# Four-wheeled sidewalk delivery robot

**Who needs it and why**
- Delivery operators who bring meals and groceries over the last kilometres without a driver.
- It shares the pavement with walkers, drives itself and hands over to the customer at the door.

**Volume and price**
- 1,000 a year.
- A middle-priced fleet product: it has to earn its cost back, and a robot off the road costs more than a dear part.

**Load**
- 25 kg payload and at least 45 litres.
- Takes a standard 400 mm pizza box lying flat.
- The load space is quickly cleaned between food runs.
- It opens on command. Closing, it presses on a hand with no more than 100 N.

**Driving, fully loaded**
- 7 km/h on the level.
- Climbs a 15 % ramp, and stands on it without power.
- Climbs 30 mm lips at dropped kerbs.
- Clears a 75 mm high object between its wheels, even on a hard bump.
- Stops within 1.2 m on the level if power is cut.
- Passes a 750 mm gap when driving straight.
- Turns end for end on a 1.3 m wide pavement.

**Duty and service**
- A 12 hour shift at an average draw of 100 W, from 48 V.
- One person changes the battery at the kerb without tools, and the computer stays awake.
- Charges overnight at the depot with nobody plugging it in.
- Empty mass no more than 90 kg.

**Environment**
- Outdoors all year, -30 to +55 °C, with rain, road salt and hose washing.
- IP66 for motors and electrics.

**Must carry**
- Our lidar: 102 mm across, 0.8 kg, four M5 threads on a 64 mm circle, with a view all round.
- Six cameras, four ultrasonic sensors and a 40 W computer of 144 x 130 x 58 mm.
- A marker that drivers can see, reaching at least 1.1 m above the ground.

## Design

**What the pavement asks of the wheels**

A tally of the pieces comes to about 84 kg empty. That is an estimate until one is weighed. With the payload I work with 84 + 25 = 109 kg: 1,070 N, or 267 N a wheel on average. For bumps I take three times that, 800 N.

A 15 % ramp asks 1,070 x 0.148 = 158 N, and about 20 N more for rolling. A 30 mm lip meets a 125 mm wheel 95 mm below its axle, so lifting the front axle's 535 N takes 535 x 0.65 = 348 N along the tyre.

Each wheel gets a gearless hub motor of 7 N m, 22 N m peak. Four give 4 x 7 / 0.125 = 224 N continuously, which covers the ramp. At peak the front pair adds 352 N and the rear pair's push counts for 0.76 x 352 = 268 N, which covers the lip. At 170 rpm the robot does 8 km/h.

**Turning round in 1.3 m**

Fixed wheels that skid are simplest. To spin, they must slide sideways with a lever of 336 mm: 0.7 x 1,070 x 0.336 = 252 N m. The motors reach only 704 x 0.295 = 208 N m at peak. Car-type steering with 45° of lock sends the outer front wheel round a circle of 2.9 m. Both lose.

So each wheel sits on an arm that swings about an upright kingpin, 105 mm inboard of the tyre's middle. The kingpins stand 190 mm out and 336 mm fore and aft. With the arms 60° toward the robot's ends, all four axles point at the centre and it spins on the spot. The tyres' shoulders sweep the largest circle, 1,120 mm, as the arms pass 20°.

**One steering motor a side**

Four motors would allow crabwise driving, which nobody asked for. One crank a side, with a rod to each arm, swings front and rear by equal and opposite angles, and the drive thrusts of the two wheels cancel in it.

The hard case is a kerb. Both front wheels stalled against it put 352 x 0.105 = 37 N m on each crank. One wheel taking the push of all four gives 704 x 0.105 = 74 N m. The actuator, with a 50:1 planetary gear, is rated at 40 N m and peaks at 90.

At full lock the front rod's lever shrinks to 35 mm, so 74 N m would load the rod with 2,100 N. An 8 mm stainless rod, 333 mm between its joints, buckles at about 3,460 N. A harder blow drives the gear back. An aluminium bar stops the crank 2.5° past each end of its range.

**Arms, kingpins and springs**

The arm turns on two 6205 bearings, 64 mm apart, on a 25 mm steel pin. A bump loads each with 800 x 105 / 64 = 1,310 N. Arms, motor drums and motor covers are needed 4,000 times a year and have deep hollow shapes, so they are die-cast in A380 and machined only at their seats, faces and holes.

Two parallel steel links carry each kingpin on bronze bushes. The upper one is a rocker that presses an inboard coil spring of 34 N/mm at 45 % of the wheel's travel, which makes 6.9 N/mm at the wheel. Rubber takes over 12 mm up and 17 mm down. That short travel leaves the height to the battery and cargo, and larger bumps will feel hard.

**A frame from flat sheet**

At 1,000 a year the frame is laser-cut and bent 5052 aluminium: 3 mm for pan, bulkheads, axle plates and deck, 1.9 mm for the upper walls. It needs no dedicated tools. Rivets join one flange to one face. Where bends add up, M5 screws pass through 6.6 mm holes into clinch nuts.

Thin plate is weak against a push square to its face. Each lower link's hinge screw therefore runs on into a solid bar on the belly pan, which takes the wheel's push and pull in the pan's own plane.

**Cargo and a lid that stays inside**

A hinged lid of this length would stand nearly 500 mm above the rim, in the wind and in the lidar's view. A curtain of 19 extruded aluminium slats slides forward under the roof and down behind the face instead. The rear wall has no depth for its 70 mm bend.

Two toothed belts pull the lead bar, and a worm gearmotor locks it. Closing force is limited to 80 N by the motor's current. A rubber edge trips at 25 N and then gives another 20 mm.

The load lies in a moulded polypropylene box of 440 x 452 x 278 mm, about 52 litres inside. It lifts out for washing, with only 3 mm to spare at each side of the opening.

**Shell**

The white panels are 3 mm ASA mouldings. Formed sheet would need cheaper tools, but every boss, gusset and grille would then be bonded on or cut. Side panels are fixed at one column of screws and slide at the others. From 20 to -30 °C the farthest boss moves about 1 mm against the aluminium, and its slot allows 2.2 mm.

**Power, stopping and cables**

At 100 W a 25 Ah pack would last exactly 12 hours, with nothing left for cold or age. The 48 V pack therefore has 40 Ah, or 1,920 Wh. There is no height to spare under the deck, but 104 cells of 5 Ah, each 21.7 x 70 mm, lie three deep in a 74 mm case. The pack weighs about 11 kg. It slides out behind the left door, held by a keyed lock. A 33 Wh backup battery runs the 40 W computer for some 50 minutes. A 300 W wireless receiver sits in the tail.

A spring-applied 10 N m brake in each wheel closes when power goes: 4 x 10 / 0.125 = 320 N. When the pack takes no charge, a 2.7 ohm resistor burns braking power, 1,180 W at 56.5 V. It is a potted one, sealed to IP66; the flatter and cheaper kind reaches only IP65.

The wheel cable leaves through the hollow axle and has a slack loop for full lock with the wheel hanging. The control boards sit under one gasketed cover with six sealed connectors.

Bought besides these are bearings, dampers, rod ends, belts, sensors and switchgear.

**Assembly and service**

Bulkheads go on the pan, then steering units, struts and axle cradles. Finished wheel corners, links and springs follow, then battery shelf, deck, front wall, computer and switchgear, the other walls, lid drive and roof. Side and rear shells, board unit, cargo box, the lid's curtain, front shell and face are next; battery, doors and flag come last. With the cargo box out, the board unit is drawn back into the bay and unplugged there.

**Check against the brief**

- Payload 25 kg: designed for, with 109 kg in the sums above; the deck's bending over the bump stops is still to be worked out, and the deck is to be tested.
- 45 litres, 400 mm pizza box, cleaning: met; 52 litres, 422 mm clear at the floor with the divider taken out, and the box lifts out.
- Opens on command: not shown yet. The gearmotor pulls with 80 N, 150 N at peak; the curtain's drag through bend and seals must be worked out against that, then tested, also iced.
- Closing force 100 N: 80 N by the current limit; to be tested.
- 7 km/h: met, 8 km/h.
- 15 % ramp: met, 224 N against 178 N; parked, 320 N against 158 N.
- 30 mm lip: met by calculation, at peak torque only.
- 75 mm object: met; 110 mm under the body, 85 mm with 25 mm of bump, and 98 mm under the arms.
- Stop in 1.2 m: 0.8 m by calculation, plus the brakes' closing time; to be tested.
- 750 mm gap: met, 659 mm. The wheels spread to 728 mm while the arms swing, so it must not steer hard in the gap.
- 1.3 m pavement: met, 1,120 mm.
- 12 hours: met by calculation; 1,920 Wh / 100 W is 19 hours, and 15 when the pack has aged to 80 %. Computer, sensors and held-off brakes take about 65 W of the 100, so the average draw is to be tested. So is the shift at -30 °C, where the pack must still give 63 % of its 1,920 Wh.
- Battery change: met, with a key; one person lifts about 11 kg, and the backup's 50 minutes keep the computer awake.
- Overnight charging: 1,920 Wh / 300 W is 6.4 hours, plus losses; to be tested.
- 90 kg: about 84 kg by tally; to be weighed.
- IP66: the braking resistor is bought to it. The rest is to be tested; the bays round the electrics only shed and drain water.
- -30 to +55 °C, road salt and hose washing: to be tested. How warm the fanless 40 W computer gets inside the closed shell at +55 °C must be worked out before release.
- Lidar's view: missed by about 2°, behind the flag's 6 mm rod. Any rod from the roof to 1.1 m crosses that view.
- Lidar's fixing, other sensors and computer: met; four M5 screws on a 64 mm circle, six cameras, four ultrasonic sensors and the 144 x 130 x 58 mm computer all have their places.
- Marker: met, the flag's tip is at 1,244 mm.
- Price: not costed; the shell's moulds are the large item.

Can you accept the narrow strip that the flag's rod hides from the lidar?

Other weak spots are the slanted cable hole in the axle, which is awkward to drill, and sharp inside corners in some mouldings, which must be rounded before the moulds are cut.

design.py (build123d, millimetres) builds the pieces and their assembly, and ends with product, the parts list, where each made piece names the folder of its shop programs. Part 1 of 5:

FILE: design.py
"""Four-wheeled sidewalk delivery robot. The face looks toward -y; the robot's left side is +x."""

import math
from functools import cache

from build123d import *


# ---- Stance; the 10 inch tyres are drawn at their loaded radius
AXLE_Y, AXLE_Z, KINGPIN_X, WHEEL_OFFSET, TYRE_R = 336, 125, 190, 105, 125
CORNERS = {"front left": (1, -1), "front right": (-1, -1), "rear left": (1, 1), "rear right": (-1, 1)}
SIDES = {"left": 1, "right": -1}

# ---- Shell: rows of height, half width, front and rear
WALL, SEAM, TOP, HEM_Z = 3, 1.2, 650, 282
TUCK_ROWS = [(245, 274.5, -386, 440), (270, 276, -410, 445), (295, 277.5, -428, 449), (320, 278.5, -439, 452), (345, 279.5, -443, 454)]
WALL_ROWS = [TUCK_ROWS[-1], (480, 281, -438, 456), (618, 278, -428, 451)]
FRONT_PLAN, REAR_PLAN = (9, 21, 92), (4, 6, 60)  # taper of the sides, crown of the end, corner radius
EDGE_R = 32
FRONT_SEAM, REAR_SEAM = [(-340, 250), (-309, 660)], 350
LID_HALF, LID_FRONT, LID_REAR = 223, -108, 385
FACE_W, FACE_H, FACE_R, FACE_Z, LEDGE = 420, 248, 45, 488, 20
FACE_SCREWS = [(s * 197, y, z) for y, z in ((-424.7, 420), (-416.3, 562)) for s in (1, -1)]  # seats on the ledge
PANE_SEAT = 2.8
EYE_X, EYE_Y, EYE_Z, PIXELS, PIXEL_PITCH, PIXEL = 70, -419, 476, 8, 10, 6
PIPE_GAP, PIPE_PLATE = 1.6, 2  # from the eye boards to the light guide, and its plate
FRONT_SONARS, REAR_SONARS = [(s * 174, -450, 313) for s in (1, -1)], [(s * 176, 456, 320) for s in (1, -1)]
FACE_CAMERA, SIDE_CAMERA, REAR_CAMERA = (0, -434.7, 570), (275.6, -280, 569), (0, 453, 324)
HUMP_CAMERAS = [((0, -397, 670), -1), ((0, -117, 668), 1)]
LENS_D, LENS_BORE, LENS_L, CAMERA_D, SONAR_D = 14, 14.29, 8, 19, 16
SIDE_LIGHT, SIDE_LIGHT_SIZE = (275.6, -241, 614), (96, 12, 8.2)
TAIL_LIGHT, TAIL_LIGHT_SIZE = (0, 435, 274), (220, 11, 12.8)
GRILLE_Y, GRILLE_Z, GRILLE_L, GRILLE_SLOT, GRILLE_PITCH, GRILLE_COUNT = -277, 404, 64, 2.6, 5.4, 11
BUTTONS, BUTTON_D = [(277.6, -182, 578), (278.7, -111, 578)], 20
SWITCH_AT, SWITCH_W, BEZEL_W, BEZEL_T = (-174, 421, 627), 46, 7, 1.5
HATCH_EDGE = [(168, 252), (207, 273), (182, 293)]  # foot, tip and top of the hatch strip
HATCH_X, HATCH_SCREWS = 276, [(y, 272) for y in (-135, -45, 45, 135)]  # screwed from inside the door
CAMERA_NOTCH = [(10, TOP - 1), (6, 665)]  # from the rim up to the hump's rear camera
BROW_ROWS = [(0, 19, 12), (6, 32, 16), (18, 45, 19), (38, 55, 21), (64, 60, 22)]  # the swellings round the hump's cameras: set-back, half width and rise over the lens

# ---- Roof: rows of height, half width, front, rear and the two corner radii
HUMP_LIP = [(TOP + 0.8, 243, -401, LID_FRONT, 66, 30), (654, 241, -400, -109, 65, 29), (657, 236, -397, -113, 64, 29)]
HUMP_ROWS = [HUMP_LIP[-1], (676, 186, -384, -147, 64, 42), (695, 131, -373, -182, 66, 56), (714, 75, -362, -218, 70, 70)]
LIDAR_Y, LIDAR_D, LIDAR_CAP, HEIGHT, LIDAR_PCD = -290, 102, 13, 851, 64
HUMP_TOP, COLLAR_H, COLLAR_D, COLLAR_T = HUMP_ROWS[-1][0], 55, (132, 110), 1.9
FLAG_FOOT, FLAG_LEAN, FLAG_TURN, FLAG_ROD, FLAG_ROD_D, FLAG_BASE_H, FLAG_SOCKET = (163, -172, 685), 10, 7, 506, 6, 76, 26
FLAG, FLAG_T = [(0, 0), (18, 0), (140, 62, 4), (140, 176, 4), (120, 196, 4), (0, 162)], 0.8
FLAG_SINK, FLAG_BRACKET_W, HUMP_BOSSES = 36, 36, [(s * x, y) for x, y in ((200, -275), (110, -160)) for s in (1, -1)]  # under the hump

# ---- Belly covers: rows of height, half width and end
NOSE_ROWS = [(148, 117, 382), (162, 122, 387), (HEM_Z, 130, 408), (314, 130, 408)]
TAIL_ROWS = [(114, 121, 385), (128, 130, 395), (HEM_Z, 130, 431), (314, 130, 431)]
COVER_RIM, COVER_SCREWS = 366, [(-70, 299), (70, 299)]
CHARGER_Z, CHARGER_SIZE = 198, (170, 108)
DOOR_ROWS, DOOR_RIM, DOOR_FLARE = [(108, 203, 146), (250, 266, 170), (288, 266, 176)], 114, 0.45  # height, face, half length
# Each door swings down on two friction hinges and shuts on two magnets; its lower wings are cut back to pass under the steering rods
DOOR_AXIS, DOOR_SWING, DOOR_WING, DOOR_HINGES, KNUCKLE_R, LEAF_W, LEAF_T = (197, 116), 55, (129, 149), (-95, 95), 3.5, 40, (5, 1.5)
LEAF_HOLES, LEAF_REACH = (-11, 11), (18, 14)  # along the pin; and from it, in the pan's leaf and the door's
DOOR_MAGNETS, MAGNET_D, MAGNET_H, KEEPER_T = [(-157.5, 272), (157.5, 272)], 16, 4.5, 1.5
COVER_PEGS, PEG_D, PEG_PORT = [(-88, 205), (88, 205)], 7, 10  # hold the covers' lower ends in grommets of the frame

# ---- Frames
T, BEND_R, FLANGE, FLANGE_HOLE = 3.04, 4, 28, 19.5  # base frame
W, WALL_BEND_R, WALL_FLANGE, WALL_HOLE = 1.9, 2, 22, 14  # bay walls
RIVET_HOLE, FRAME_HOLE = 4.2, 6.6  # rivets join one flange to one face; where bends add up, M5 screws go through wide holes into clinch nuts
PAN_Z, DECK_Z, SHELF_Z, PLATE_Z = 115, 315, 215, 138
FLOOR = DECK_Z + T
BULKHEAD_Y, CRADLE, TUNNEL = 138, 29.5, 110
INNER_Y, OUTER_Y = AXLE_Y - CRADLE - T, AXLE_Y + CRADLE + T  # the axle plates' free faces
DECK_HALF, DECK_FRONT, DECK_REAR = 264, WALL - NOSE_ROWS[-1][2], TAIL_ROWS[-1][2] - WALL
BAY_HALF, BAY_FRONT, BAY_REAR, BAY_TOP, FRAME_FRONT = 242, -116, 416, 638, -380
PAN_RIVETS = [(x, s * (BULKHEAD_Y + FLANGE_HOLE)) for s in (-1, 1) for x in (-120, 0, 120)]
RAMP_Y, STRUT, STRUT_HOLES = 186, (12, 20, 8), (18, 52, 86)  # the struts' width, height and start, and their screws, up the pan's ramp
WING_SCREWS = [(s * (TUNNEL - T + FLANGE_HOLE), z) for s in (1, -1) for z in (252, 290)]
BULKHEAD_WINDOWS, WALL_WINDOWS = [(-55, 274, 84, 44), (55, 274, 84, 44), (0, 178, 50, 76)], [(-287, 494, 94, 96), (-170, 385, 54, 96), (-283, 351, 96, 28)]  # for lightness: middle and size
SHELF_BOLTS = [(x, SHELF_Z + FLANGE_HOLE) for x in (-170, 0, 170)]
DECK_BOLTS = [(x, s * (BULKHEAD_Y + FLANGE_HOLE)) for s in (-1, 1) for x in (-225, -75, 75, 225)]
DECK_BOLTS += [(x, s * (AXLE_Y + e * (CRADLE + FLANGE_HOLE))) for s in (-1, 1) for e in (-1, 1) for x in (-80, 80)]
SIDE_FOOT_RIVETS = [(BAY_HALF + WALL_HOLE, y) for y in (-290, -60, 200, 380)]
END_FOOT_RIVETS = [(x, y - WALL_HOLE) for y in (BAY_FRONT, BAY_REAR + W) for x in (-140, 140)]
FRONT_WALL_BOLTS = [(BAY_FRONT - WALL_HOLE, z) for z in (350, 550)]
REAR_WALL_BOLTS = [(BAY_REAR + W - WALL_HOLE, z) for z in (350, 560)]
BEAM_SPAN, BEAM_Z, BEAM_TAB, BEAM_SCREWS = (-330, -138), 641, 48, [(-275, 598), (-200, 598)]
FLAG_RIVETS = [(FLAG_FOOT[0] + x, y) for y in (-232, -146) for x in (-9, 9)]
BRIDGE_RIVETS = [(x, LIDAR_Y + y) for x in (-102, 102) for y in (-20, 20)]
LIDAR_SPACER_D, LIDAR_SPACER_L = (6, 10), WALL + COLLAR_H - COLLAR_T
# A panel is clamped at its fast bosses; the others slide in slots of the wall as it shrinks and grows. Its ledges lie under the deck and take a lift by the hem.
SIDE_FAST, REAR_FAST, BOSS_SLOT, BOSS_HOLE, BOSS_FLOAT, WASHER_D = 50, 160, (12.4, 10), (8.6, 10), 0.2, 16
LEDGES, LEDGE_LAP, LEDGE_GAP = (-230, -185, -100, -35, 35, 100, 185, 230, 275, 320), 8, 0.2
SIDE_BOSSES = [(-215, 390), (-215, 545), *[(y, z) for y in (SIDE_FAST, 310) for z in (350, 545)]]
REAR_BOSSES = [(x, z) for x in (-REAR_FAST, REAR_FAST) for z in (370, 590)]
FRONT_TOWERS = [(x, z) for x in (-180, 180) for z in (394, 586)]
BOX_SIZE, BOX_Y, BOX_DRAFT, BOX_WALL, BOX_PAD, BOX_FEET = (440, 452, 278), 127, 1, 2.6, 3, [(x, y) for x in (-160, 160) for y in (-120, 120)]
BOX_PIN, PIZZA, FINGER_D, FINGER_HOLES = BOX_PAD + 2.6, 420, 25, [(x, BOX_SIZE[2] - 28) for x in (-55, 55)]

# ---- Suspension, at its laden height: 6.9 N/mm and 0.33 N s/mm at each wheel
LINK, LINK_W, LINK_WEB, LINK_EYE, LINK_WAIST, LINK_BEND_R, ROCKER_TAIL = 100, 55, 15, 11, 18, 3.2, 81
HINGE_X, LOWER_Z, UPPER_Z, TRAVEL = KINGPIN_X - LINK, 150, 271, 25
LINK_ANGLE = math.degrees(math.asin(TRAVEL / LINK))
PIN_D, BUSH_D, BOLT_HOLE, END_FLOAT, PRESS = 11, 14, 6.1, 0.3, 0.04
KINGPIN_SPACER = (14.2, 0.15, 7.5, 0.2)  # bore, draft, its horns' distance from the kingpin's axis, and its set-back from the bush's end
SLEEVE_FLANGE, SLEEVE_GROOVE, SLEEVE_LAND, SLEEVE_BORE = (18, 1.5), (9.4, 3, 1.3), 18, 6.2  # the groove's root, start and width suit a 9 x 1 O-ring
FORK_PLAY, LEAD_IN = 0.4, 0.5  # a stack slips into the narrowest fork that the brake bends; its bolt draws the cheeks in
HINGE_GAP, KINGPIN_GAP = 2 * CRADLE, LINK_W - 2 * T - FORK_PLAY
DAMPER_FOOT, DAMPER_ARM, DAMPER_D, DAMPER_EYE = (84, 178), 32, 22, (12, 18, 16)  # the eye's bore, outside and width
DAMPER_HEAD = (HINGE_X + DAMPER_ARM, UPPER_Z)
PLATE_BOLTS = [(s * x, z) for s in (1, -1) for x, z in ((HINGE_X, LOWER_Z), (HINGE_X, UPPER_Z), DAMPER_FOOT)]
SPRING_X, SPRING_D, SPRING_WIRE, SPRING_COILS, SPRING_FREE, SPRING_FLOOR = 45, 38, 5.5, 8, 94.5, 195
SPRING_Z = (SPRING_FLOOR + T, UPPER_Z + LINK_WEB - 2 * T)
SPRING_RIVETS = [(s * SPRING_X, SPRING_FLOOR - FLANGE_HOLE) for s in (-1, 1)]
# The rocker meets its bump stop at half of the travel and its buffer at two thirds; the squeezed rubber ends the travel, clear of all metal.
BUFFER_D, BUFFER_H, BUMP_STOP_D, BUMP_STOP_H, BUFFER_STEM = 16, 16, 25, 20, 6
BUMP_STOP_ARM, BUFFER_ARM = 59, -64  # outward from the rocker's hinge
BUMP_STOPS, BUFFERS = ([(sx * (HINGE_X + arm), sy * AXLE_Y) for sx, sy in CORNERS.values()] for arm in (BUMP_STOP_ARM, BUFFER_ARM))

# ---- Swing arm, about its kingpin
ARM_Z, BARREL_R, ARM_FACE, ARM_HALF, ARM_PLATE = (168, 247), 31, 58, 26, 7
PIVOT_BEARING, INNER_BEARING, OUTER_BEARING = (25, 52, 15, 33.6), (20, 42, 12, 27), (17, 40, 12, 24.4)  # 6205, 6004, 6203, all 2RS C3
RING_PRESS = 0.033  # keeps the outer rings tight in aluminium to 80 C at the kingpins and 95 C in the hubs
LEVER, LEVER_LEAD, LEVER_Z = 60, 15, (170, 180)
ARM_COVER, ARM_COVER_WALL, ARM_COVER_SCREWS = (-48, 68, 42), 2.5, [(39, -14), (39, 14)]  # inner end, outer end, half width
ARM_COVER_EDGE = [(-80, 207), (-17, 205), (-10, 167), (30, 166), (37, 112), (46, 98), (90, 98)]
FLANGE_PCD, PILOT_D = 36, 20  # four M6

# ---- Steering
CRANK_X, CRANK_Y, CRANK_R, CRANK_ANGLES, CRANK_T, CRANK_W = 148, -7.1, 60, (194, 33), 9.53, 24
ACTUATOR_D, ACTUATOR_H, ACTUATOR_PCD, OUTPUT_D, OUTPUT_PCD, DOWEL_D, DOWEL_HOLE = 98, 47, 70, 40, 28, 5, 5.1
SADDLE_Z, SADDLE_HALF, SADDLE_DEPTH, BAY_PLAY = PAN_Z + T + ACTUATOR_H, 54, 30, 0.2  # saddles and shelf clear each bulkhead by the play until they are drawn up
SADDLE_BOLTS = [(s * CRANK_X + x, SADDLE_Z + T - FLANGE_HOLE) for s in (1, -1) for x in (-25, 25)]
CRANK_RANGE = [-25.5, 61.5]  # swings each arm 25 degrees toward the middle and 60 toward the robot's end
OVERRUN, STOP_BAR, STOP_REACH = 2.5, (15, 8), 53  # the crank meets its stop so many degrees past each end; the stop's width and height, and its place behind the crank's axis
STOP_HOLES = [(x, STOP_REACH) for x in (-8, 8)]
ROD_D, ROD_END, ROD_THREAD, BALL_W, ROD_SPACER = 8, 36, 14, 12, 8  # ISO 12240-4 rod ends, M8
BALL_Z = LEVER_Z[1] + ROD_SPACER + BALL_W / 2
ROD_ROOM = 29  # half the height of the rods' windows: clear at full lock with the bump stops squeezed

# ---- Hub motor, along its axle from the tyre's middle
RIM_R, RIM_HALF, DRUM_R, DRUM_BORE, COVER_PCD, RIBS, RIB_R = 79, 26, 70.2, 67, 143, 6, 4.1
STATOR_R, STACK, AIR_GAP, SLOTS, POLES, STATOR_SEAT = 60, 28, 0.5, 27, 30, (18.5, -4, 9.5)
STATOR_WEB, BRAKE_D, BRAKE_H, BRAKE_PCD, BRAKE_LEAD = 3, 76, 23, 60, (22, 6)
BRAKE_Z, BRAKE_DISC, BRAKE_KEYS = STATOR_SEAT[1] + STATOR_WEB, (70, (12.5, 16.7), 2.5), (48, 6)  # the discs' diameter, places and thickness; the circle and number of their keys
DISC_BORE, DISC_NOTCH = 50, 5  # the discs clear the drum's drafted hub and float on its keys as cast
INNER_BEARING_Z, OUTER_BEARING_Z, CAP_R, CAP_BEAD_Z, CAP_TOP, CAP_WALL = -27, 11, 52, 28.6, 34.3, 3
CAST_STOCK, CAP_GROOVE = 0.6, (CAP_R + 1, CAP_BEAD_Z - 1)
CAP_GASKET = (74, 92, 6)  # bore, outside and free thickness; the cap squeezes it to 4.3
TYRE_HOLES, TYRE_HOLE_COUNT, TYRE_SIPES, TYRE_GROOVES = [(103, 10), (89, 7.5)], 36, 54, (-15, -5, 5, 15)

# ---- Lid
LID_Z, LID_TRAVEL, SLAT_PITCH, SLATS, SLAT_HALF, SLAT_R, BEAD_R, SOCKET_R = 632, 480, 24, 19, 238.3, 4, 2.2, 2.45
LEAD_Y, LEAD_W = 332, 28
# The lead bar's round nose butts 1 into the safety edge, which stands 26 proud of the rim and gives 20 more after it has tripped.
EDGE_Y, EDGE_HALF, EDGE_H, EDGE_RAIL, EDGE_SCREWS = LEAD_Y + LEAD_W - 1, 223.5, 20, 16, [(x, LID_Z - 3) for x in (-130, 0, 130)]
TRACK_R, TRACK_Y, TRACK_FOOT, GROOVE, RAIL_LIP, RAIL_DEPTH, RAIL_LEG = 70, -295, 340, 10.4, 2.6, 18, 24
RAIL_END, RAIL_SCREW, GUTTER, SLAT_RISER, SLAT_SQUEEZE = 400, 16.5, 4, 5.5, 0.7
RAIL_TOP = LID_Z + GROOVE / 2 + RAIL_LIP
LONG_RAIL_HOLES, SHORT_RAIL_HOLES, BEND_HOLES = (-290, -100, 100, 290), (-80, 80), (20, 70)
SHAFT_Y, SHAFT_Z, SHAFT_D, IDLER_Y, PULLEY_R, BELT_X, BELT_W, BELT_T = -167, 596, 8, 383, 12.3, 230, 6, 1.2  # T5 belts on 16 teeth
IDLER_SLIDE, PULLEY_SET, OUTPUT_SET, DIMPLE = 3, -9, 24, (4.1, 0.7)
CLAMP_X, CLAMP_L, GEARMOTOR_X = 214, 20, -110
DIMPLES = [s * (BELT_X + PULLEY_SET) for s in (1, -1)] + [GEARMOTOR_X + OUTPUT_SET]
TOOTH_D, TEETH = 2.7, [(y, SHAFT_Z + PULLEY_R - 0.2) for y in (-7.5, -2.5, 2.5, 7.5)]  # the clamp's pockets for the belt's teeth
CLAMP_Y, CLAMP_FOOT, STOP_D, STOP_L = LEAD_Y + 15, 600, 8, 16
LID_STOPS = [(CLAMP_Y + (CLAMP_L + STOP_D) / 2, CLAMP_FOOT + 1.5), (CLAMP_Y - LID_TRAVEL - (CLAMP_L + STOP_D) / 2, CLAMP_FOOT + 1.5)]  # the clamps meet these
END_SENSORS, SENSOR_Z = (CLAMP_Y - 10, CLAMP_Y - LID_TRAVEL + 14), CLAMP_FOOT - 8

# ---- Electrics
BOARD_T, BOARD_CORNER, STANDOFF_H = 1.6, 3, 8
BOARDS = {"wheel": (84, 72), "power": (200, 90), "body": (110, 80), "eye": (100, 124)}
BOARD_HOLE_INSET, BOARD_POSTS = 5, {"power": [(-7, -22), (-7, 22)]}  # the posts bear the push on the plugs
PLUGS = {"wheel": {"supply": (-20, 28), "phases": (0, -30), "hall": (37, 14)}, "eye": {"supply": (0, -44)},
         "power": {"battery": (-91, 12), "contactor": (-91, -8), "charger": (-91, 27.5), "computer": (22, 27), "body": (22, 8), "backup": (70, 37), "coil": (8, -9), "switch": (26.5, -9),
                   "right brakes": (36, -35), "left brakes": (47, -35), "resistor": (70, -37),
                   **{name: (16 * k - 77, -35) for k, name in enumerate(("wheel 2", "right steering", "wheel 4", "lid motor", "left steering", "wheel 3", "wheel 1"))}},
         "body": {"supply": (-47, -6), "right eye": (-8, 34), "left eye": (8, 34), "right speaker": (50, 8), "left speaker": (50, 19),
                  **{name: (50, 9 * k - 22) for k, name in enumerate(("tail light", "right light", "left light"))},
                  **{name: (10 * k - 36, -33) for k, name in enumerate(("sonar 2", "sonar 4", "sonar 1", "sonar 3", "button 1", "button 2", "lid shut", "lid open"))}}}
EYE_BOARD_Z, CASE_Z = EYE_Z - 12, 443
# Boards, cover and plate are one unit, which is drawn back through a window of the front wall into the cargo bay and unplugged there.
WINDOW, PLATE_LAP, PLATE_FOOT = (402, 220), 18, 9
PLATE_SCREWS = [(s * x, CASE_Z + z) for s in (1, -1) for x, z in ((211, -95), (211, 0), (211, 95), (60, 120))]
WHEEL_BOARDS, POWER_BOARD, BODY_BOARD = [(x, CASE_Z - 51) for x in (135, -135, 45, -45)], (-76, CASE_Z + 41), (100, CASE_Z + 41)
HEAT_PAD, HEAT_PAD_SIZE = (-45, 20), (50, 40, 7)  # behind the converters, drawn free
# The two sealed covers: inner size, depth, wall, and the pads and holes of their screws. Their foam gaskets are squeezed from 3 to 2.
COVERS, GASKET_W, GASKET_T, GASKET_GAP = {"electronics": ((366, 184), 59, 2.5, 9, 4.5), "eye": ((244, 128), 24, 1.7, 7, 3.3)}, 6, 3, 2
COVER_BOLTS = {"electronics": [(s * x, z) for s in (1, -1) for x, z in ((64, -103), (191, -103), (194, 0), (191, 103), (64, 103))], "eye": [(x, z) for x in (-105, 0, 105) for z in (-74, 74)]}
COVER_PORTS = {"electronics": (32.3, [(100, -17), (-100, -17), (-135, 45), (-50, 45), (50, 45), (135, 45)]), "eye": (7.5, [(s * EYE_X, PLUGS["eye"]["supply"][1]) for s in (1, -1)])}  # hole, places
VENT, VENT_D = (0, -45), 5
BATTERY, BATTERY_BACK, SHELF_X, SOCKET_Z = (440, 262, 74), -215, (-241, 228), SHELF_Z + 28
BATTERY_STOPS, BATTERY_STOP_H, BATTERY_CAP = [(208, -90), (208, 90)], 22, (30, 1.6)  # the stops press on the pack's raised outer end
GUIDE_PINS, GUIDE_PIN, GUIDE_BORE = [(y, SOCKET_Z) for y in (-55, 55)], (16, 10, 26), 10.4  # shoulder, pin and its length: they enter before the socket, which floats on grommets
LOCK_AT, LOCK_SIZE, LOCK_BOLT, LOCK_THROW = (-90, 194), (34, 48, 33), (199, 8, 20), 8  # the bolt's place, thickness and width, and its reach into the pack
LOCK_SCREWS = [(LOCK_AT[0] + y, LOCK_AT[1]) for y in (-17, 17)]
SOCKET_NOSE, SOCKET_SEAL = (24, 12), (20.8, 4, 2.7)  # the nose that enters the battery, and its groove for a 20 x 2 O-ring
DECK_UNITS = {"computer": ((0, -280), (144, 130, 58), (160, 90)), "backup battery": ((170, -262), (70, 100, 60), (86, 0)),
              "contactor": ((-165, -298), (46, 60, 55), (62, 0)), "fuse holder": ((-165, -235), (30, 60, 30), (46, 0))}  # place, size, screw pitch
LUG_W, LUG_T, RESISTOR, RESISTOR_SCREWS = 14, 3, (60, 150, 40), tuple((x, y) for x in (-20, 20) for y in (-60, 60))
ANTENNA, EYE_PLUG, EYE_PLUG_SIZE = (-70, -200), (98, -315), (16, 80, 18)
SPEAKER_SCREWS = [(GRILLE_Y + s * 22, GRILLE_Z) for s in (-1, 1)]
GEARMOTOR_SCREWS = [(GEARMOTOR_X + a * 13, SHAFT_Z + b * 14) for a in (-1, 1) for b in (-1, 1)]
SMALL_PORT, SIDE_PORT, LARGE_PORT, GROMMET_WALL, GROMMET_LIP = 16, 25, 30, 1.75, 1.5
DECK_PORTS, WING_PORT = [(-55, -196), (55, -196), (-215, -196)], (240, 156)
WHEEL_LOOP = (38, 54, 120)  # a wheel cable's slack, for full lock with the wheel hanging: inboard of the kingpin, length along the robot, and height
TUNNEL_PORT, BATTERY_PORT, PLATE_PORT_Z, SIDE_PORTS = (55, 160), (222, 290), 238, [(-215, 450), (-182, 545), SIDE_CAMERA[1:]]
CAMERA_L, CAMERA_PLUG, REAR_PORT, PLUG_NOTCH = 22, (8, 18), (0, 372), (30, 340)  # the notch in the rear wall's foot: width and top

X, Y, Z = Vector(1, 0, 0), Vector(0, 1, 0), Vector(0, 0, 1)
CUT, KEEP = Mode.SUBTRACT, Mode.INTERSECT


# ---- Sketches and features
def polar(radius, degrees):
    return radius * math.cos(math.radians(degrees)), radius * math.sin(math.radians(degrees))


def ring_of(pcd, count, first=45):
    return [polar(pcd / 2, first + k * 360 / count) for k in range(count)]


def both_sides(half):
    """An outline from its half on the positive side of the first coordinate."""
    return [*half, *[(-c[0], *c[1:]) for c in reversed(half)]]


def rect(a0, a1, b0, b1, r=0):
    return [(a0, b0, r), (a1, b0, r), (a1, b1, r), (a0, b1, r)]


def centred(a, b, length, height, r=0):
    return rect(a - length / 2, a + length / 2, b - height / 2, b + height / 2, r)


def sketch(axis, at, corners):
    """A face square to axis, through corners (a, b) or (a, b, radius); a and b are the other two of x, y, z."""
    plane = {"x": Plane.YZ, "y": Plane.ZX, "z": Plane.XY}[axis].offset(at)
    flat = [((c[1], c[0]) if axis == "y" else c[:2], c[2] if len(c) > 2 else 0) for c in corners]
    if sum(p[0] * q[1] - p[1] * q[0] for (p, _), (q, _) in zip(flat, flat[1:] + flat[:1])) < 0:
        flat.reverse()
    with BuildSketch(plane) as face:
        Polygon(*[p for p, _ in flat], align=None)
        for radius in sorted({r for _, r in flat if r}):
            fillet([v for v in face.vertices() if any(r == radius and math.dist(p, (v.X, v.Y)) < 1e-6 for p, r in flat)], radius)
    return face.sketch


def stadium(axis, at, a, b, length, height):
    plane = {"x": Plane.YZ, "y": Plane.ZX, "z": Plane.XY}[axis].offset(at)
    with BuildSketch(plane) as face:
        with Locations((b, a) if axis == "y" else (a, b)):
            SlotOverall(length, height, rotation=90 * (axis == "y"))
    return face.sketch


def folded(line, t, r):
    """The section of a sheet of thickness t that follows the middle line, with inner bend radius r."""
    ways = [(Vector(q) - Vector(p)).normalized() for p, q in zip(line, line[1:])]
    edges = {1: [], -1: []}
    for k, point in enumerate(line):
        a, b = ways[max(k - 1, 0)], ways[min(k, len(ways) - 1)]
        left, turn = Z.cross(a + b) / (1 + a.dot(b)), a.cross(b).Z
        for side, corners in edges.items():
            p = Vector(point) + left * (side * t / 2)
            corners.append((p.X, p.Y, 0 if abs(turn) < 1e-9 else r if turn * side > 0 else r + t))
    return edges[1] + edges[-1][::-1]


def turn(profile, mode=Mode.ADD):
    """Revolves corners (radius, z) about the z axis."""
    revolve(sketch("y", 0, profile), Axis.Z, mode=mode)


def pins(points, way, d, length, end_d=None, mode=Mode.ADD):
    """A round boss from each point along way; with end_d it is drafted."""
    planes = [Plane(p, z_dir=way) for p in points]
    add([Solid.make_cone(d / 2, end_d / 2, length, p) if end_d else Solid.make_cylinder(d / 2, length, p) for p in planes], mode=mode)


def holes(points, way, d, depth, end_d=None):
    pins(points, way, d, depth, end_d, CUT)


def drillings(points, way, d, depth):
    """Blind holes with the point of a 118 degree drill."""
    holes(points, way, d, depth)
    holes([Vector(p) + way * depth for p in points], way, d, 0.3 * d, 0.02)


def on(axis, at, pairs):
    """Pairs of the other two coordinates, as points on the plane axis = at."""
    return [{"x": (at, a, b), "y": (a, at, b), "z": (a, b, at)}[axis] for a, b in pairs]


def place(point, way=Z, x=None):
    return Plane(point, x_dir=x, z_dir=way).location


def board_holes(kind, at=(0, 0)):
    length, height = BOARDS[kind]
    corners = [(a * (length / 2 - BOARD_HOLE_INSET), b * (height / 2 - BOARD_HOLE_INSET)) for a in (-1, 1) for b in (-1, 1)]
    return [(at[0] + x, at[1] + y) for x, y in corners + BOARD_POSTS.get(kind, [])]


def cover_outline(kind, grow):
    length, height = COVERS[kind][0]
    return centred(0, 0, length + 2 * grow, height + 2 * grow, 6 + grow)


def cover_plan(kind, z, grow):
    return sketch("z", z, cover_outline(kind, grow))


def unit_screws(name):
    (x, y), _, (dx, dy) = DECK_UNITS[name]
    return sorted({(x + a * dx / 2, y + b * dy / 2) for a in (-1, 1) for b in (-1, 1)})


DECK_SCREWS = [p for name in DECK_UNITS for p in unit_screws(name)]
STANDOFFS = [p for at in WHEEL_BOARDS for p in board_holes("wheel", at)] + board_holes("power", POWER_BOARD) + board_holes("body", BODY_BOARD)
EYE_SCREWS = [p for s in (1, -1) for p in board_holes("eye", (s * EYE_X, EYE_BOARD_Z))]
EYE_COVER_SCREWS = [(x, EYE_BOARD_Z + z) for x, z in COVER_BOLTS["eye"]]
CASE_SCREWS = [(x, CASE_Z + z) for x, z in COVER_BOLTS["electronics"]]
LIDAR_SCREWS = [(x, LIDAR_Y + y) for x, y in ring_of(LIDAR_PCD, 4)]
ACTUATOR_SCREWS = [(s * CRANK_X + x, CRANK_Y + y) for s in SIDES.values() for x, y in ring_of(ACTUATOR_PCD, 4)]
LEVER_HOLES = [polar(LEVER, 180 + s * LEVER_LEAD) for s in (-1, 1)]
CRANK_PINS = [polar(CRANK_R, a) for a in CRANK_ANGLES]  # front, rear
LONG_RAIL_MIDDLE, SHORT_RAIL_MIDDLE = (TRACK_Y + RAIL_END) / 2, (TRACK_FOOT + LID_Z - TRACK_R) / 2
PAN_LEAF_SCREWS = [(DOOR_AXIS[0] - LEAF_REACH[0], y + d) for y in DOOR_HINGES for d in LEAF_HOLES]
DOOR_LEAF_SCREWS = [(y, DOOR_AXIS[1] + LEAF_REACH[1]) for _, y in PAN_LEAF_SCREWS]
LONG_RAIL_L, SHORT_RAIL_L = RAIL_END - TRACK_Y - 0.4, LID_Z - TRACK_R - TRACK_FOOT - 0.4
RAIL_SCREWS = [(LONG_RAIL_MIDDLE + y, LID_Z - RAIL_SCREW) for y in LONG_RAIL_HOLES] + [(TRACK_Y - TRACK_R + RAIL_SCREW, SHORT_RAIL_MIDDLE + z) for z in SHORT_RAIL_HOLES]
BEND_SCREWS = [(TRACK_Y - a, LID_Z - TRACK_R + b) for a, b in (polar(TRACK_R - RAIL_SCREW, angle) for angle in BEND_HOLES)]


def rod_ends(sx, sy):
    """Where a corner's steering rod meets the crank and the arm."""
    (a, b), (u, v) = CRANK_PINS[sy > 0], LEVER_HOLES[0]
    return Vector(sx * (CRANK_X + a), CRANK_Y + b, BALL_Z), Vector(sx * (KINGPIN_X + u), sy * (AXLE_Y + v), BALL_Z)


ROD_L = round((rod_ends(1, 1)[1] - rod_ends(1, 1)[0]).length) - 2 * (ROD_END - ROD_THREAD)


# ---- Shell
def shell_plan(z, half, front, rear, inset):
    """The shell's outline at height z: four crowned walls and their round corners."""
    (nose_taper, nose_crown, nose_r), (tail_taper, tail_crown, tail_r) = FRONT_PLAN, REAR_PLAN
    nose, tail = (half - nose_taper, front + nose_crown), (half - tail_taper, rear - tail_crown)
    with BuildSketch(Plane.XY.offset(z)) as plan:
        with BuildLine():
            ThreePointArc(nose, (half, 0), tail)
            ThreePointArc(tail, (0, rear), (-tail[0], tail[1]))
            ThreePointArc((-tail[0], tail[1]), (-half, 0), (-nose[0], nose[1]))
            ThreePointArc((-nose[0], nose[1]), (0, front), nose)
        make_face()
        rear_corners = [v for v in plan.vertices() if v.Y > 0]
        fillet([v for v in plan.vertices() if v.Y < 0], nose_r - inset)
        fillet([v for v in plan.vertices() if any((Vector(v) - Vector(c)).length < 1e-6 for c in rear_corners)], max(tail_r - inset, 8))
    return plan.sketch


def wall_plans(rows, depth):
    slopes = [abs(b[2] - a[2]) / (b[0] - a[0]) for a, b in zip(rows, rows[1:])] + [0]
    return [shell_plan(z, half - depth, front + depth * math.hypot(1, slope * (z < WALL_ROWS[0][0])), rear - depth, depth) for (z, half, front, rear), slope in zip(rows, slopes)]


@cache
def upright_skin(depth):
    """All that lies deeper than depth under the shell's upright walls."""
    with BuildPart() as body:
        loft(wall_plans(WALL_ROWS, depth))
    return body.part


@cache
def skin(depth):
    """All that lies deeper than depth under the whole shell."""
    z, half, front, rear = WALL_ROWS[-1]
    ring = lambda inset, rise: shell_plan(z + rise, half - inset, front + inset, rear - inset, inset)
    edge = [ring(EDGE_R - polar(EDGE_R - depth, a)[0], polar(EDGE_R - 1 - depth, a)[1]) for a in (0, 21, 42, 63, 84)]
    with BuildPart() as body:
        loft(wall_plans(TUCK_ROWS, depth))
        add(upright_skin(depth))
        loft(edge)
        loft([edge[-1], ring(75, EDGE_R + 0.6 - depth)])
    return body.part


def face_window(grow, start=-470, end=-395):
    """The drafted prism of the face's window."""
    outline = lambda y, more: sketch("y", y, centred(0, FACE_Z, FACE_W + 2 * more, FACE_H + 2 * more, FACE_R + more))
    with BuildPart() as prism:
        loft([outline(y, grow - 0.03 * (y + 430)) for y in (start, end)])
    return prism.part


def sonar_pods(sonars, rows, depth):
    """A pod for each ultrasonic sensor, through rows of set-back, width and height."""
    with BuildPart() as pods:
        for x, y, z in sonars:
            way = math.copysign(1, y)
            plans = [sketch("y", y - way * (back + depth * (1 - back / rows[-1][0])), centred(x, z, w - 2 * depth, h - 2 * depth, 0.36 * h - depth)) for back, w, h in rows]
            loft(plans[:3])
            loft(plans[2:])
    return pods.part


FRONT_POD, REAR_POD = [(0, 31, 31), (2.5, 38, 37), (8, 45, 42), (58, 84, 56)], [(0, 29, 29), (1.5, 33, 33), (5, 37, 37), (24, 46, 46)]


def front_surround():
    """What lies round the front shell: behind its seam, under its hem and under the roof hump."""
    (y0, z0), (y1, z1) = FRONT_SEAM
    with BuildPart() as room:
        extrude(sketch("x", -340, [(y0 - SEAM, z0), (y1 - SEAM, z1), (y1 - SEAM, 720), (-250, 720), (-250, 220), (y0 - SEAM, 220)]), 680)
        extrude(sketch("x", -340, [(-520, HEM_Z - 3), (-300, HEM_Z + 6), (-300, 220), (-520, 220)]), 680)
        extrude(sketch("z", 630, both_sides([(LID_HALF - 4, -381, 55), (LID_HALF + 1, -290)])), 90)
    return room.part


def tower_bores():
    with BuildPart() as bores:
        pins(on("y", FRAME_FRONT - WALL, FRONT_TOWERS), -Y, 11, 62, 13.2)
    return bores.part


@cache
def make_front_shell():
    with BuildPart() as shell:
        add(skin(0))
        extrude(sketch("y", -290, rect(-300, 300, 200, 700)), 800, mode=CUT)
        add(sonar_pods(FRONT_SONARS, FRONT_POD, 0))
        add(skin(WALL), mode=CUT)
        add(sonar_pods(FRONT_SONARS, FRONT_POD, WALL), mode=CUT)
        add(front_surround(), mode=CUT)
        # the ledge under the face, with towers to the frame and bosses for the pane's screws
        with BuildPart(mode=Mode.PRIVATE) as ledge:
            add(face_window(2.4))
            add(upright_skin(8.2), mode=CUT)
            add(face_window(-LEDGE, -475, -390), mode=CUT)
            pins(on("y", FRAME_FRONT, FRONT_TOWERS), -Y, 16, 70, 18.4)
            add(upright_skin(1.5), mode=KEEP)
        add(ledge.part)
        add(face_window(0) - upright_skin(5.4), mode=CUT)
        add(tower_bores(), mode=CUT)
        holes(on("y", FRAME_FRONT + 1, FRONT_TOWERS), -Y, FRAME_HOLE, 6)
        pins(FACE_SCREWS, Y, 7, 10, 6.6)
        holes(FACE_SCREWS, -Y, 9, 6, 9.4)
        holes(FACE_SCREWS, Y, 2.3, 11)
        holes(FRONT_SONARS, Y, SONAR_D + 0.2, WALL + 1)
    return shell.part


def rear_surround():
    """What lies round the rear shell: ahead of its seam, under its hem, and the lid's opening."""
    with BuildPart() as room:
        extrude(sketch("y", 290, rect(-340, 340, 220, 720)), REAR_SEAM + SEAM - 290)
        extrude(sketch("x", -340, [(520, HEM_Z - 1), (300, HEM_Z + 6), (300, 220), (520, 220)]), 680)
        extrude(sketch("z", 630, both_sides([(LID_HALF + 1, 310), (LID_HALF - 1, LID_REAR, 10)])), 90)
    return room.part


def switch_notch():
    x, y, z = SWITCH_AT
    with BuildPart() as notch:
        loft([sketch("y", y + out, rect(x - SWITCH_W / 2 - flare, x + SWITCH_W / 2 + flare, z - flare, 680, 5)) for out, flare in ((0, 0), (50, 1.5))])
    return notch.part


def screw_bosses(points, way, length):
    """Bosses for 4.2 mm thread-forming screws, from the frame out to the wall."""
    with BuildPart() as bosses:
        pins(points, way, 8, length, 8.8)
        holes(points, way, 3.4, length, 2.8)
    return bosses.part


def boss_ends(axis, wall, spots, fast):
    """Where a panel's bosses end: flush with the wall's inner face at the fast ones, a little proud of it at the others."""
    return [p for spot in spots for p in on(axis, wall - BOSS_FLOAT * (spot[0] != fast), [spot])]


def hung_bosses(axis, wall, spots, fast):
    """Bosses that pass through the wall, each with four gussets that lie on its outer face."""
    with BuildPart() as bosses:
        for a, b in spots:
            for foot, root in (((1.2, 18), (1.94, 30)), ((18, 1.2), (26, 1.94))):
                loft([sketch(axis, wall + W, centred(a, b, *foot)), sketch(axis, wall + W + 40, centred(a, b, *root))])
        ends, way = boss_ends(axis, wall, spots, fast), {"x": X, "y": Y}[axis]
        holes(ends, way, 6, 44)
        add(screw_bosses(ends, way, 42))
    return bosses.part


def boss_slots(axis, wall, spots, fast):
    extrude([sketch(axis, wall, centred(a, b, *(BOSS_HOLE if a == fast else BOSS_SLOT), 3.5)).face() for a, b in spots], W, mode=CUT)


def panel_ledges():
    top, tip = DECK_Z - LEDGE_GAP, DECK_HALF - LEDGE_LAP
    with BuildPart() as ledges:
        for y in LEDGES:
            loft([sketch("x", tip, rect(y - 0.7, y + 0.7, top - 4, top - 0.1)), sketch("x", tip + 24, rect(y - 0.93, y + 0.93, top - 21, top + 0.15))])
        add(skin(1.2), mode=KEEP)
    return ledges.part


def camera_seat(tip, way, reach):
    """A collar inside the wall, in which the lens barrel is bonded."""
    foot = Vector(tip) - way * LENS_L
    pins([foot], way, CAMERA_D - 0.4, reach, CAMERA_D)
    holes([foot], way, LENS_BORE, LENS_L + 4)


@cache
def make_rear_shell():
    with BuildPart() as shell:
        add(skin(0))
        extrude(sketch("y", -500, rect(-300, 300, 200, 700)), 820, mode=CUT)
        add(sonar_pods(REAR_SONARS, REAR_POD, 0))
        add(skin(WALL), mode=CUT)
        add(sonar_pods(REAR_SONARS, REAR_POD, WALL), mode=CUT)
        add(rear_surround(), mode=CUT)
        add(switch_notch(), mode=CUT)
        add(hung_bosses("y", BAY_REAR, REAR_BOSSES, REAR_FAST) & skin(1.2))
        camera_seat(REAR_CAMERA, Y, 5.5)
        holes(REAR_SONARS, -Y, SONAR_D + 0.2, WALL + 1)
    return shell.part


def side_outline(start, end):
    """The side panel as seen from the side, between its seams and over the hatch."""
    (y0, z0), (y1, z1) = FRONT_SEAM
    (_, _), (tip, tip_z), (top, top_z) = HATCH_EDGE
    hem = [(tip + 1.5, tip_z + 0.5), (top + 0.5, top_z + 1)]
    foot = y0 + (y1 - y0) * (HEM_Z + 5 - z0) / (z1 - z0)
    corners = [(foot, HEM_Z + 5), (-240, HEM_Z + 2), *[(-y, z) for y, z in hem], *hem[::-1], (240, HEM_Z + 2), (REAR_SEAM, HEM_Z + 5), (REAR_SEAM, z1), (y1, z1)]
    with BuildPart() as prism:
        extrude(sketch("x", start, corners), end - start)
    return prism.part


@cache
def side_panel():
    with BuildPart() as panel:
        add(skin(0))
        add(side_outline(LID_HALF, 300), mode=KEEP)
        add(skin(WALL), mode=CUT)
        add(hung_bosses("x", BAY_HALF, SIDE_BOSSES, SIDE_FAST) & skin(1.2))
        add(panel_ledges())
        camera_seat(SIDE_CAMERA, X, 6)
        extrude(stadium("x", 265, *SIDE_LIGHT[1:], SIDE_LIGHT_SIZE[0] + 0.2, SIDE_LIGHT_SIZE[1] + 0.2), 20, mode=CUT)
        rows = [GRILLE_Z + (k - (GRILLE_COUNT - 1) / 2) * GRILLE_PITCH for k in range(GRILLE_COUNT)]
        extrude([stadium("x", 265, GRILLE_Y, z, GRILLE_L - 8 * (z in (rows[0], rows[-1])), GRILLE_SLOT).face() for z in rows], 20, mode=CUT)
    return panel.part


@cache
def make_left_panel():
    with BuildPart() as panel:
        add(side_panel())
        holes([(265, y, z) for _, y, z in BUTTONS], X, BUTTON_D + 0.2, 20)
    return panel.part


@cache
def make_right_panel():
    with BuildPart() as panel:
        add(side_panel())
        mirror(about=Plane.YZ, mode=Mode.REPLACE)
    return panel.part

@cache
def make_face_pane():
    x, y, z = FACE_CAMERA
    heads = [(a, b - PANE_SEAT, c) for a, b, c in FACE_SCREWS]
    with BuildPart() as pane:
        add(face_window(-0.8))
        add(upright_skin(0), mode=KEEP)
        pins([(x, y + 6, z)], -Y, 28, 6, 21)
        add(upright_skin(WALL), mode=CUT)
        pins(FACE_SCREWS, -Y, 7.6, 4, 8)
        holes(heads, -Y, 6.2, 6, 6.6)
        holes(FACE_SCREWS, -Y, 3.3, PANE_SEAT + 1)
        holes([(x, y - 1, z)], Y, LENS_D + 0.6, 12)
    return pane.part


@cache
def make_pixel_mask():
    """The black sheet that is bonded all over behind the tinted pane, with a window for each pixel."""
    steps = [(k - (PIXELS - 1) / 2) * PIXEL_PITCH for k in range(PIXELS)]
    with BuildPart() as mask:
        add(face_window(-0.8))
        add(upright_skin(WALL + 0.15), mode=KEEP)
        add(upright_skin(5.2), mode=CUT)
        with BuildPart(mode=Mode.PRIVATE) as posts:
            for grow, taper, mode in ((GASKET_W / 2 + 0.8, -0.6, Mode.ADD), (GASKET_W / 2 - 0.8, 0.6, CUT)):  # the rib on which the eye cover seals
                extrude(place((0, EYE_Y, EYE_BOARD_Z), Y, X) * cover_plan("eye", 0, grow), -26, taper=taper, mode=mode)
            pins(on("y", EYE_Y, EYE_SCREWS + EYE_COVER_SCREWS), -Y, 5.8, 26, 6.3)
            holes(on("y", EYE_Y, EYE_SCREWS + EYE_COVER_SCREWS), -Y, 2.3, 26, 1.9)
            pins([Vector(FACE_CAMERA) + Y * 12], -Y, CAMERA_D + 3.6, 10, CAMERA_D + 4)
            add(upright_skin(4.4), mode=KEEP)
        add(posts.part)
        holes([Vector(FACE_CAMERA) + Y * 13], -Y, CAMERA_D + 0.2, 14)
        holes([(x, y + 4, z) for x, y, z in FACE_SCREWS], -Y, 10, 12)
        extrude([sketch("y", -450, centred(s * EYE_X + a, EYE_Z + b, PIXEL, PIXEL)).face() for s in (1, -1) for a in steps for b in steps], 25, mode=CUT)
    return mask.part


@cache
def make_light_guide():
    """A square pipe of light-diffusing PC from each LED into its window of the mask."""
    steps, y, half = [(k - (PIXELS - 1) / 2) * PIXEL_PITCH for k in range(PIXELS)], EYE_Y - PIPE_GAP - PIPE_PLATE, PIXELS * PIXEL_PITCH / 2
    with BuildPart() as guide:
        with BuildPart(mode=Mode.PRIVATE) as pipe:
            extrude(sketch("y", y, centred(0, EYE_Z, PIXEL - 0.3, PIXEL - 0.3)), 20, dir=-Y, taper=1)
        with Locations([(s * EYE_X + a, 0, b) for s in (1, -1) for a in steps for b in steps]):
            add(pipe.part)
        extrude(sketch("y", y, centred(0, EYE_Z, 2 * (EYE_X + half), 2 * half, 2)), PIPE_PLATE)
        add(upright_skin(WALL + 0.15), mode=KEEP)
    return guide.part


def pegs(seats, out, length):
    """Hollow pegs that stand tight in grommets, with a shoulder at each seat and a post that runs out to the cover's wall."""
    shank = WALL + 2 * GROMMET_LIP
    with BuildPart() as posts:
        pins(seats, out, 8.4, length, 8.4 + 0.03 * length)
        pins(seats, -out, PEG_D + 0.1, shank, PEG_D - 0.05)
        pins([Vector(p) - out * shank for p in seats], -out, PEG_D - 0.05, 1.5, PEG_D - 1)
        holes([Vector(p) - out * (shank + 1.5) for p in seats], out, 4.4, length + shank + 1.5, 4.2 - 0.03 * length)
    return posts.part


@cache
def make_hatch_strip():
    (foot, foot_z), (tip, tip_z), (top, top_z) = HATCH_EDGE
    seat = DOOR_ROWS[-1][1]
    with BuildPart() as strip:
        extrude(sketch("x", HATCH_X - WALL, both_sides([(foot, foot_z, 6), (tip, tip_z, 2), (top + 2, top_z - 2.5, 4)])), WALL)
        chamfer(strip.faces().sort_by(Axis.X)[-1].edges(), 1)
        pins(on("x", seat, HATCH_SCREWS), X, 7, HATCH_X - WALL - seat, 7.2)
        holes(on("x", seat, HATCH_SCREWS), X, 2.8, HATCH_X - WALL - seat, 2.65)
    return strip.part


def light_lens(length, height, depth):
    with BuildPart() as lens:
        extrude(stadium("z", -depth, 0, 0, length + 4, height + 4), 1.5)
        extrude(stadium("z", -depth, 0, 0, length, height), depth, taper=1)
        fillet(lens.faces().sort_by(Axis.Z)[-1].edges(), 1)
        extrude(stadium("z", -depth, 0, 0, length - 3.6, height - 3.6), depth - 1.8, taper=1, mode=CUT)
    return lens.part


@cache
def make_side_lens():
    return light_lens(*SIDE_LIGHT_SIZE)


@cache
def make_tail_lens():
    return light_lens(*TAIL_LIGHT_SIZE)


# ---- Roof
def arch(y, half, foot, top):
    with BuildSketch(Plane((0, y, foot), X, -Y)) as face:
        with BuildLine():
            EllipticalCenterArc((0, 0), half, top - foot, start_angle=0, arc_size=180)
            Line((-half, 0), (half, 0))
        make_face()
    return face.sketch


def camera_notch():
    with BuildPart() as notch:
        extrude(sketch("y", LID_FRONT + 1, both_sides(CAMERA_NOTCH)), -16)
    return notch.part


def hump_body(depth):
    def plan(z, half, front, rear, front_r, rear_r, inset, drop):
        return sketch("z", z - drop, both_sides([(half - inset, front + inset, front_r - inset), (half - inset, rear - inset, rear_r - inset)]))

    lip = [plan(*row, depth * inset, depth * drop) for row, inset, drop in zip(HUMP_LIP, (1, 0.8, 0.4), (0.4, 0.7, 0.95))]
    with BuildPart() as body:
        loft(lip)
        loft([lip[-1], *[plan(*row, depth * 0.3, depth) for row in HUMP_ROWS[1:]]])
        for (_, y, z), way in HUMP_CAMERAS:
            loft([arch(y - way * (back + depth), half - 0.6 * depth, TOP + 1 - depth / 2, z + rise - 0.8 * depth) for back, half, rise in BROW_ROWS])
        add(flag_place() * Solid.make_cone(16 - depth, 10 - depth, 18 - depth, Plane.XY.offset(-18)))
    return body.part


def flag_place():
    return Location(FLAG_FOOT, (-FLAG_LEAN, 0, FLAG_TURN))


@cache
def make_roof_hump(drilled=True):
    with BuildPart() as hump:
        add(hump_body(0))
        add(hump_body(WALL), mode=CUT)
        holes(on("z", HUMP_TOP + 1, LIDAR_SCREWS), -Z, LIDAR_SPACER_D[1] + 0.4, 6)
        holes([(0, LIDAR_Y, HUMP_TOP + 1)], -Z, LARGE_PORT, 6)
        add(camera_notch(), mode=CUT)
        with BuildPart(mode=Mode.PRIVATE) as bosses:
            extrude(sketch("z", BEAM_Z, rect(-LID_HALF, LID_HALF, *BEAM_SPAN)), HUMP_LIP[1][0] - BEAM_Z)
            add(hump_body(1.2))
            add(screw_bosses(on("z", BEAM_Z + W, HUMP_BOSSES), Z, 42), mode=KEEP)
        add(bosses.part)
        if drilled:
            add(flag_place() * Solid.make_cylinder(LENS_BORE / 2, 8, Plane.XY.offset(-7)), mode=CUT)
            for (x, y, z), way in HUMP_CAMERAS:
                holes([(x, y + way, z)], Y * -way, LENS_D, 8)
    return hump.part


def collar_section():
    """The collar's spun wall, from the hole in its top to its foot."""
    foot, top = (d / 2 - COLLAR_T / 2 for d in COLLAR_D)
    return folded([(15, COLLAR_H - COLLAR_T / 2), (top, COLLAR_H - COLLAR_T / 2), (foot, 0.2)], COLLAR_T, 3)


@cache
def make_lidar_collar():
    with BuildPart() as collar:
        turn(collar_section())
        holes(on("z", COLLAR_H, ring_of(LIDAR_PCD, 4)), -Z, 5.5, 3)
    return collar.part


@cache
def make_lidar_spacer():
    """The lidar's screws clamp through these, past the roof hump."""
    with BuildPart() as spacer:
        turn(rect(LIDAR_SPACER_D[0] / 2, LIDAR_SPACER_D[1] / 2, 0, LIDAR_SPACER_L))
    return spacer.part


FLAG_BASE = [(0, -FLAG_SINK), (7, -FLAG_SINK), (7, 38), (5.5, 44), (5.5, FLAG_BASE_H - 1), (4.5, FLAG_BASE_H), (0, FLAG_BASE_H)]


@cache
def make_flag_base():
    with BuildPart() as base:
        turn(FLAG_BASE)
        holes([(0, 0, FLAG_BASE_H)], -Z, FLAG_ROD_D + 0.1, FLAG_SOCKET)
        holes([(0, 0, -FLAG_SINK)], Z, 5, 12)
        holes([(0, 0, -FLAG_SINK)], Z, 4.2, 16)
    return base.part


def flag_seat(depth=0):
    """On the flag's axis, depth under the foot of its base."""
    return flag_place() * Pos(0, 0, -FLAG_SINK - depth)


@cache
def make_flag_bracket():
    """Carries the flag on the lidar beam, square to its lean, so that the hump takes none of its load."""
    seat, z, slope = flag_seat(T / 2).position, BEAM_Z + W + T / 2, math.tan(math.radians(FLAG_LEAN))
    front, rear, ridge = FLAG_RIVETS[0][1], FLAG_RIVETS[-1][1], 20
    line = [(front - 8, z), (front + 14, z), (seat.Y - ridge, seat.Z + ridge * slope), (seat.Y + (seat.Z - z) / slope, z), (rear + 8, z)]
    with BuildPart() as bracket:
        extrude(sketch("x", seat.X - FLAG_BRACKET_W / 2, folded(line, T, BEND_R)), FLAG_BRACKET_W)
        holes(on("z", BEAM_Z + W, FLAG_RIVETS), Z, RIVET_HOLE, T)
        add(flag_seat(T + 1) * Solid.make_cylinder(2.75, T + 2), mode=CUT)
    return bracket.part


@cache
def make_flag_clip():
    with BuildPart() as clip:
        pins([(0, 0, 0)], Z, 10.4, 12, 10)
        extrude(sketch("z", 0, rect(-2.8, -FLAG_T / 2, 3, 24)), 12, taper=0.55)
        holes([(0, 0, 0)], Z, FLAG_ROD_D + 0.3, 12, FLAG_ROD_D + 0.06)
    return clip.part


@cache
def make_flag():
    with BuildPart() as flag:
        extrude(sketch("z", 0, FLAG), FLAG_T)
    return flag.part


# ---- Belly covers
def cover_body(rows, depth):
    """An end cover's body, looking toward +y."""
    plan = lambda z, half, end: sketch("z", z, both_sides([(half - depth + 3, 330), (half - depth, end - depth * (1.03 if z < HEM_Z else 1), 16 - depth)]))
    with BuildPart() as body:
        loft([plan(*row) for row in rows], ruled=True)
    return body.part


def cover_surround(rows):
    """What lies round an end cover, with a notch on each side for the steering lever."""
    foot, top, notch = rows[0][0] + 2, rows[-1][0] - 1, rows[1][2] - 7
    skirt = [(COVER_RIM, foot + 1), (COVER_RIM, 140), (notch, 148)] if foot < 140 else [(notch, foot + 0.5)]
    with BuildPart() as room:
        extrude(sketch("x", -180, [(320, 80), (480, 80), (480, foot - 3), *skirt, (notch, 226), (COVER_RIM, 234), (COVER_RIM, top - 3), (480, top + 1), (480, 350), (320, 350)]), 360)
    return room.part


def end_cover(rows):
    with BuildPart() as cover:
        add(cover_body(rows, 0))
        add(cover_body(rows, WALL), mode=CUT)
        add(cover_surround(rows), mode=CUT)
        holes(on("y", 440, COVER_SCREWS), -Y, 4.5, 40)
        add(pegs(on("y", OUTER_Y + GROMMET_LIP, COVER_PEGS), Y, 46) & cover_body(rows, 1.2))
    return cover.part


@cache
def make_nose_cover():
    return end_cover(NOSE_ROWS)


def charger_place(depth):
    """On the tail cover's sloping face, depth under it, looking out."""
    (z0, _, y0), (z1, _, y1) = TAIL_ROWS[1:3]
    out = Vector(0, z1 - z0, y0 - y1).normalized()
    return place(Vector(0, y0 + (y1 - y0) * (CHARGER_Z - z0) / (z1 - z0), CHARGER_Z) - out * depth, out, X)


@cache
def make_tail_cover():
    with BuildPart() as cover:
        add(end_cover(TAIL_ROWS))
        extrude(charger_place(0.2) * stadium("z", 0, 0, 0, *CHARGER_SIZE), 1.2, taper=25)
        extrude(stadium("y", 415, 0, TAIL_LIGHT[2], TAIL_LIGHT_SIZE[0] + 0.2, TAIL_LIGHT_SIZE[1] + 0.2), 25, mode=CUT)
    return cover.part


def door_body(depth):
    def plan(z, face, half):
        face, half = face - depth * (1.1 if z < DOOR_ROWS[1][0] else 1), half - depth * 0.65
        flare = half + DOOR_FLARE * (face - 90)
        return sketch("z", z, [(90, -flare), (face, -half, 10 - depth), (face, half, 10 - depth), (90, flare)])

    with BuildPart() as body:
        loft([plan(*row) for row in DOOR_ROWS], ruled=True)
    return body.part


def door_surround():
    """What lies round a side door: its rims, and the slots for the steering rods."""
    slot = [(DOOR_WING[1], BALL_Z - ROD_ROOM - 2), (192, BALL_Z - ROD_ROOM), (192, BALL_Z + ROD_ROOM), (DOOR_RIM, BALL_Z + ROD_ROOM + 3)]
    edge = [(320, 70), (320, 108.2), (DOOR_WING[0], 113.6), *slot, (DOOR_RIM, 262), (250, 268), (256, 286), (320, 288.5), (320, 330), (70, 330), (70, 70)]
    with BuildPart() as room:
        extrude(sketch("y", -300, edge), 600)
    return room.part


@cache
def make_side_door():
    seats = on("x", DOOR_AXIS[0] + KNUCKLE_R, DOOR_LEAF_SCREWS)
    with BuildPart() as door:
        add(door_body(0))
        add(door_body(WALL), mode=CUT)
        add(door_surround(), mode=CUT)
        holes(on("x", DOOR_ROWS[-1][1] + 1, HATCH_SCREWS), -X, 4, 6)  # behind the hatch strip
        with BuildPart(mode=Mode.PRIVATE) as bosses:
            pins(seats, X, 7.2, 18, 7.6)
            holes(seats, X, 2.8, 18, 2.45)
            add(door_body(1.2), mode=KEEP)
        add(bosses.part)
    return door.part


def arm_cover_body(depth):
    inner, outer, half = ARM_COVER
    top, edge = ARM_Z[1] + ARM_COVER_WALL, 19

    def plan(z, side, end):
        return sketch("z", z, [(inner + side, side - half, 26 - side), (outer - end, side - half, 16 - side), (outer - end, half - side, 16 - side), (inner + side, half - side, 26 - side)])

    crown = [plan(top - edge + polar(edge - depth, a)[1], 10 - polar(8 - depth, a)[0], 2 + edge - polar(edge - depth, a)[0]) for a in (0, 28, 56, 90)]
    with BuildPart() as body:
        loft([plan(92, depth - 0.5, depth - 0.5), crown[0]])
        loft(crown)
    return body.part


def arm_cover_surround():
    """What lies under the arm cover's edge, with the slot for the axle's flange."""
    with BuildPart() as room:
        extrude(sketch("y", -80, [*ARM_COVER_EDGE, (90, 60), (-80, 60)]), 160)
        extrude(sketch("x", 40, both_sides([(29.5, 90), (27, AXLE_Z + 28, 25)])), 50)
    return room.part


@cache
def make_arm_cover():
    with BuildPart() as cover:
        add(arm_cover_body(0))
        add(arm_cover_body(ARM_COVER_WALL), mode=CUT)
        add(arm_cover_surround(), mode=CUT)
        holes([(0, 0, ARM_Z[1] - 1)], Z, 35, 5)
        holes(on("z", ARM_Z[1] - 1, ARM_COVER_SCREWS), Z, 4.5, 5)
    return cover.part


# ---- Wheel
RIB_SPOTS = ring_of(COVER_PCD, RIBS, 30)
PIVOT_SEAT, INNER_SEAT, OUTER_SEAT = ((bearing[1] - RING_PRESS) / 2 for bearing in (PIVOT_BEARING, INNER_BEARING, OUTER_BEARING))  # radii, R7


@cache
def make_tyre():
    shoulder, crown = (113, 27), (TYRE_R, 0)
    with BuildPart() as tyre:
        with BuildSketch(Plane.XZ):
            with BuildLine():
                Polyline((82, -28), (RIM_R + 0.3, -RIM_HALF), (DRUM_R, -RIM_HALF), (DRUM_R, RIM_HALF), (RIM_R + 0.3, RIM_HALF), (82, 28))
                ThreePointArc((82, 28), (97, 29.5), shoulder)
                ThreePointArc(shoulder, crown, (shoulder[0], -shoulder[1]))
                ThreePointArc((shoulder[0], -shoulder[1]), (97, -29.5), (82, -28))
            make_face()
            with Locations([(TYRE_R + 1.8 - z * z / 72, z) for z in TYRE_GROOVES]):
                Rectangle(6, 2, mode=CUT)
        revolve(axis=Axis.Z)
        for k, (radius, d) in enumerate(TYRE_HOLES):
            holes(on("z", -32, ring_of(2 * radius, TYRE_HOLE_COUNT, 5 * k)), Z, d, 64)
        holes(on("z", -32, RIB_SPOTS), Z, 2 * RIB_R - 0.2, 64)  # keyways for the drum's ribs
        with BuildPart(mode=Mode.PRIVATE) as sipes:
            extrude(sketch("y", -0.9, [(124.5, 7), (122, 7), (118.5, 17), (112, 25), (110.5, 31), (126, 31)]), 1.8)
            mirror(about=Plane.XY)
        with PolarLocations(0, TYRE_SIPES):
            add(sipes.part, mode=CUT)
    return tyre.part
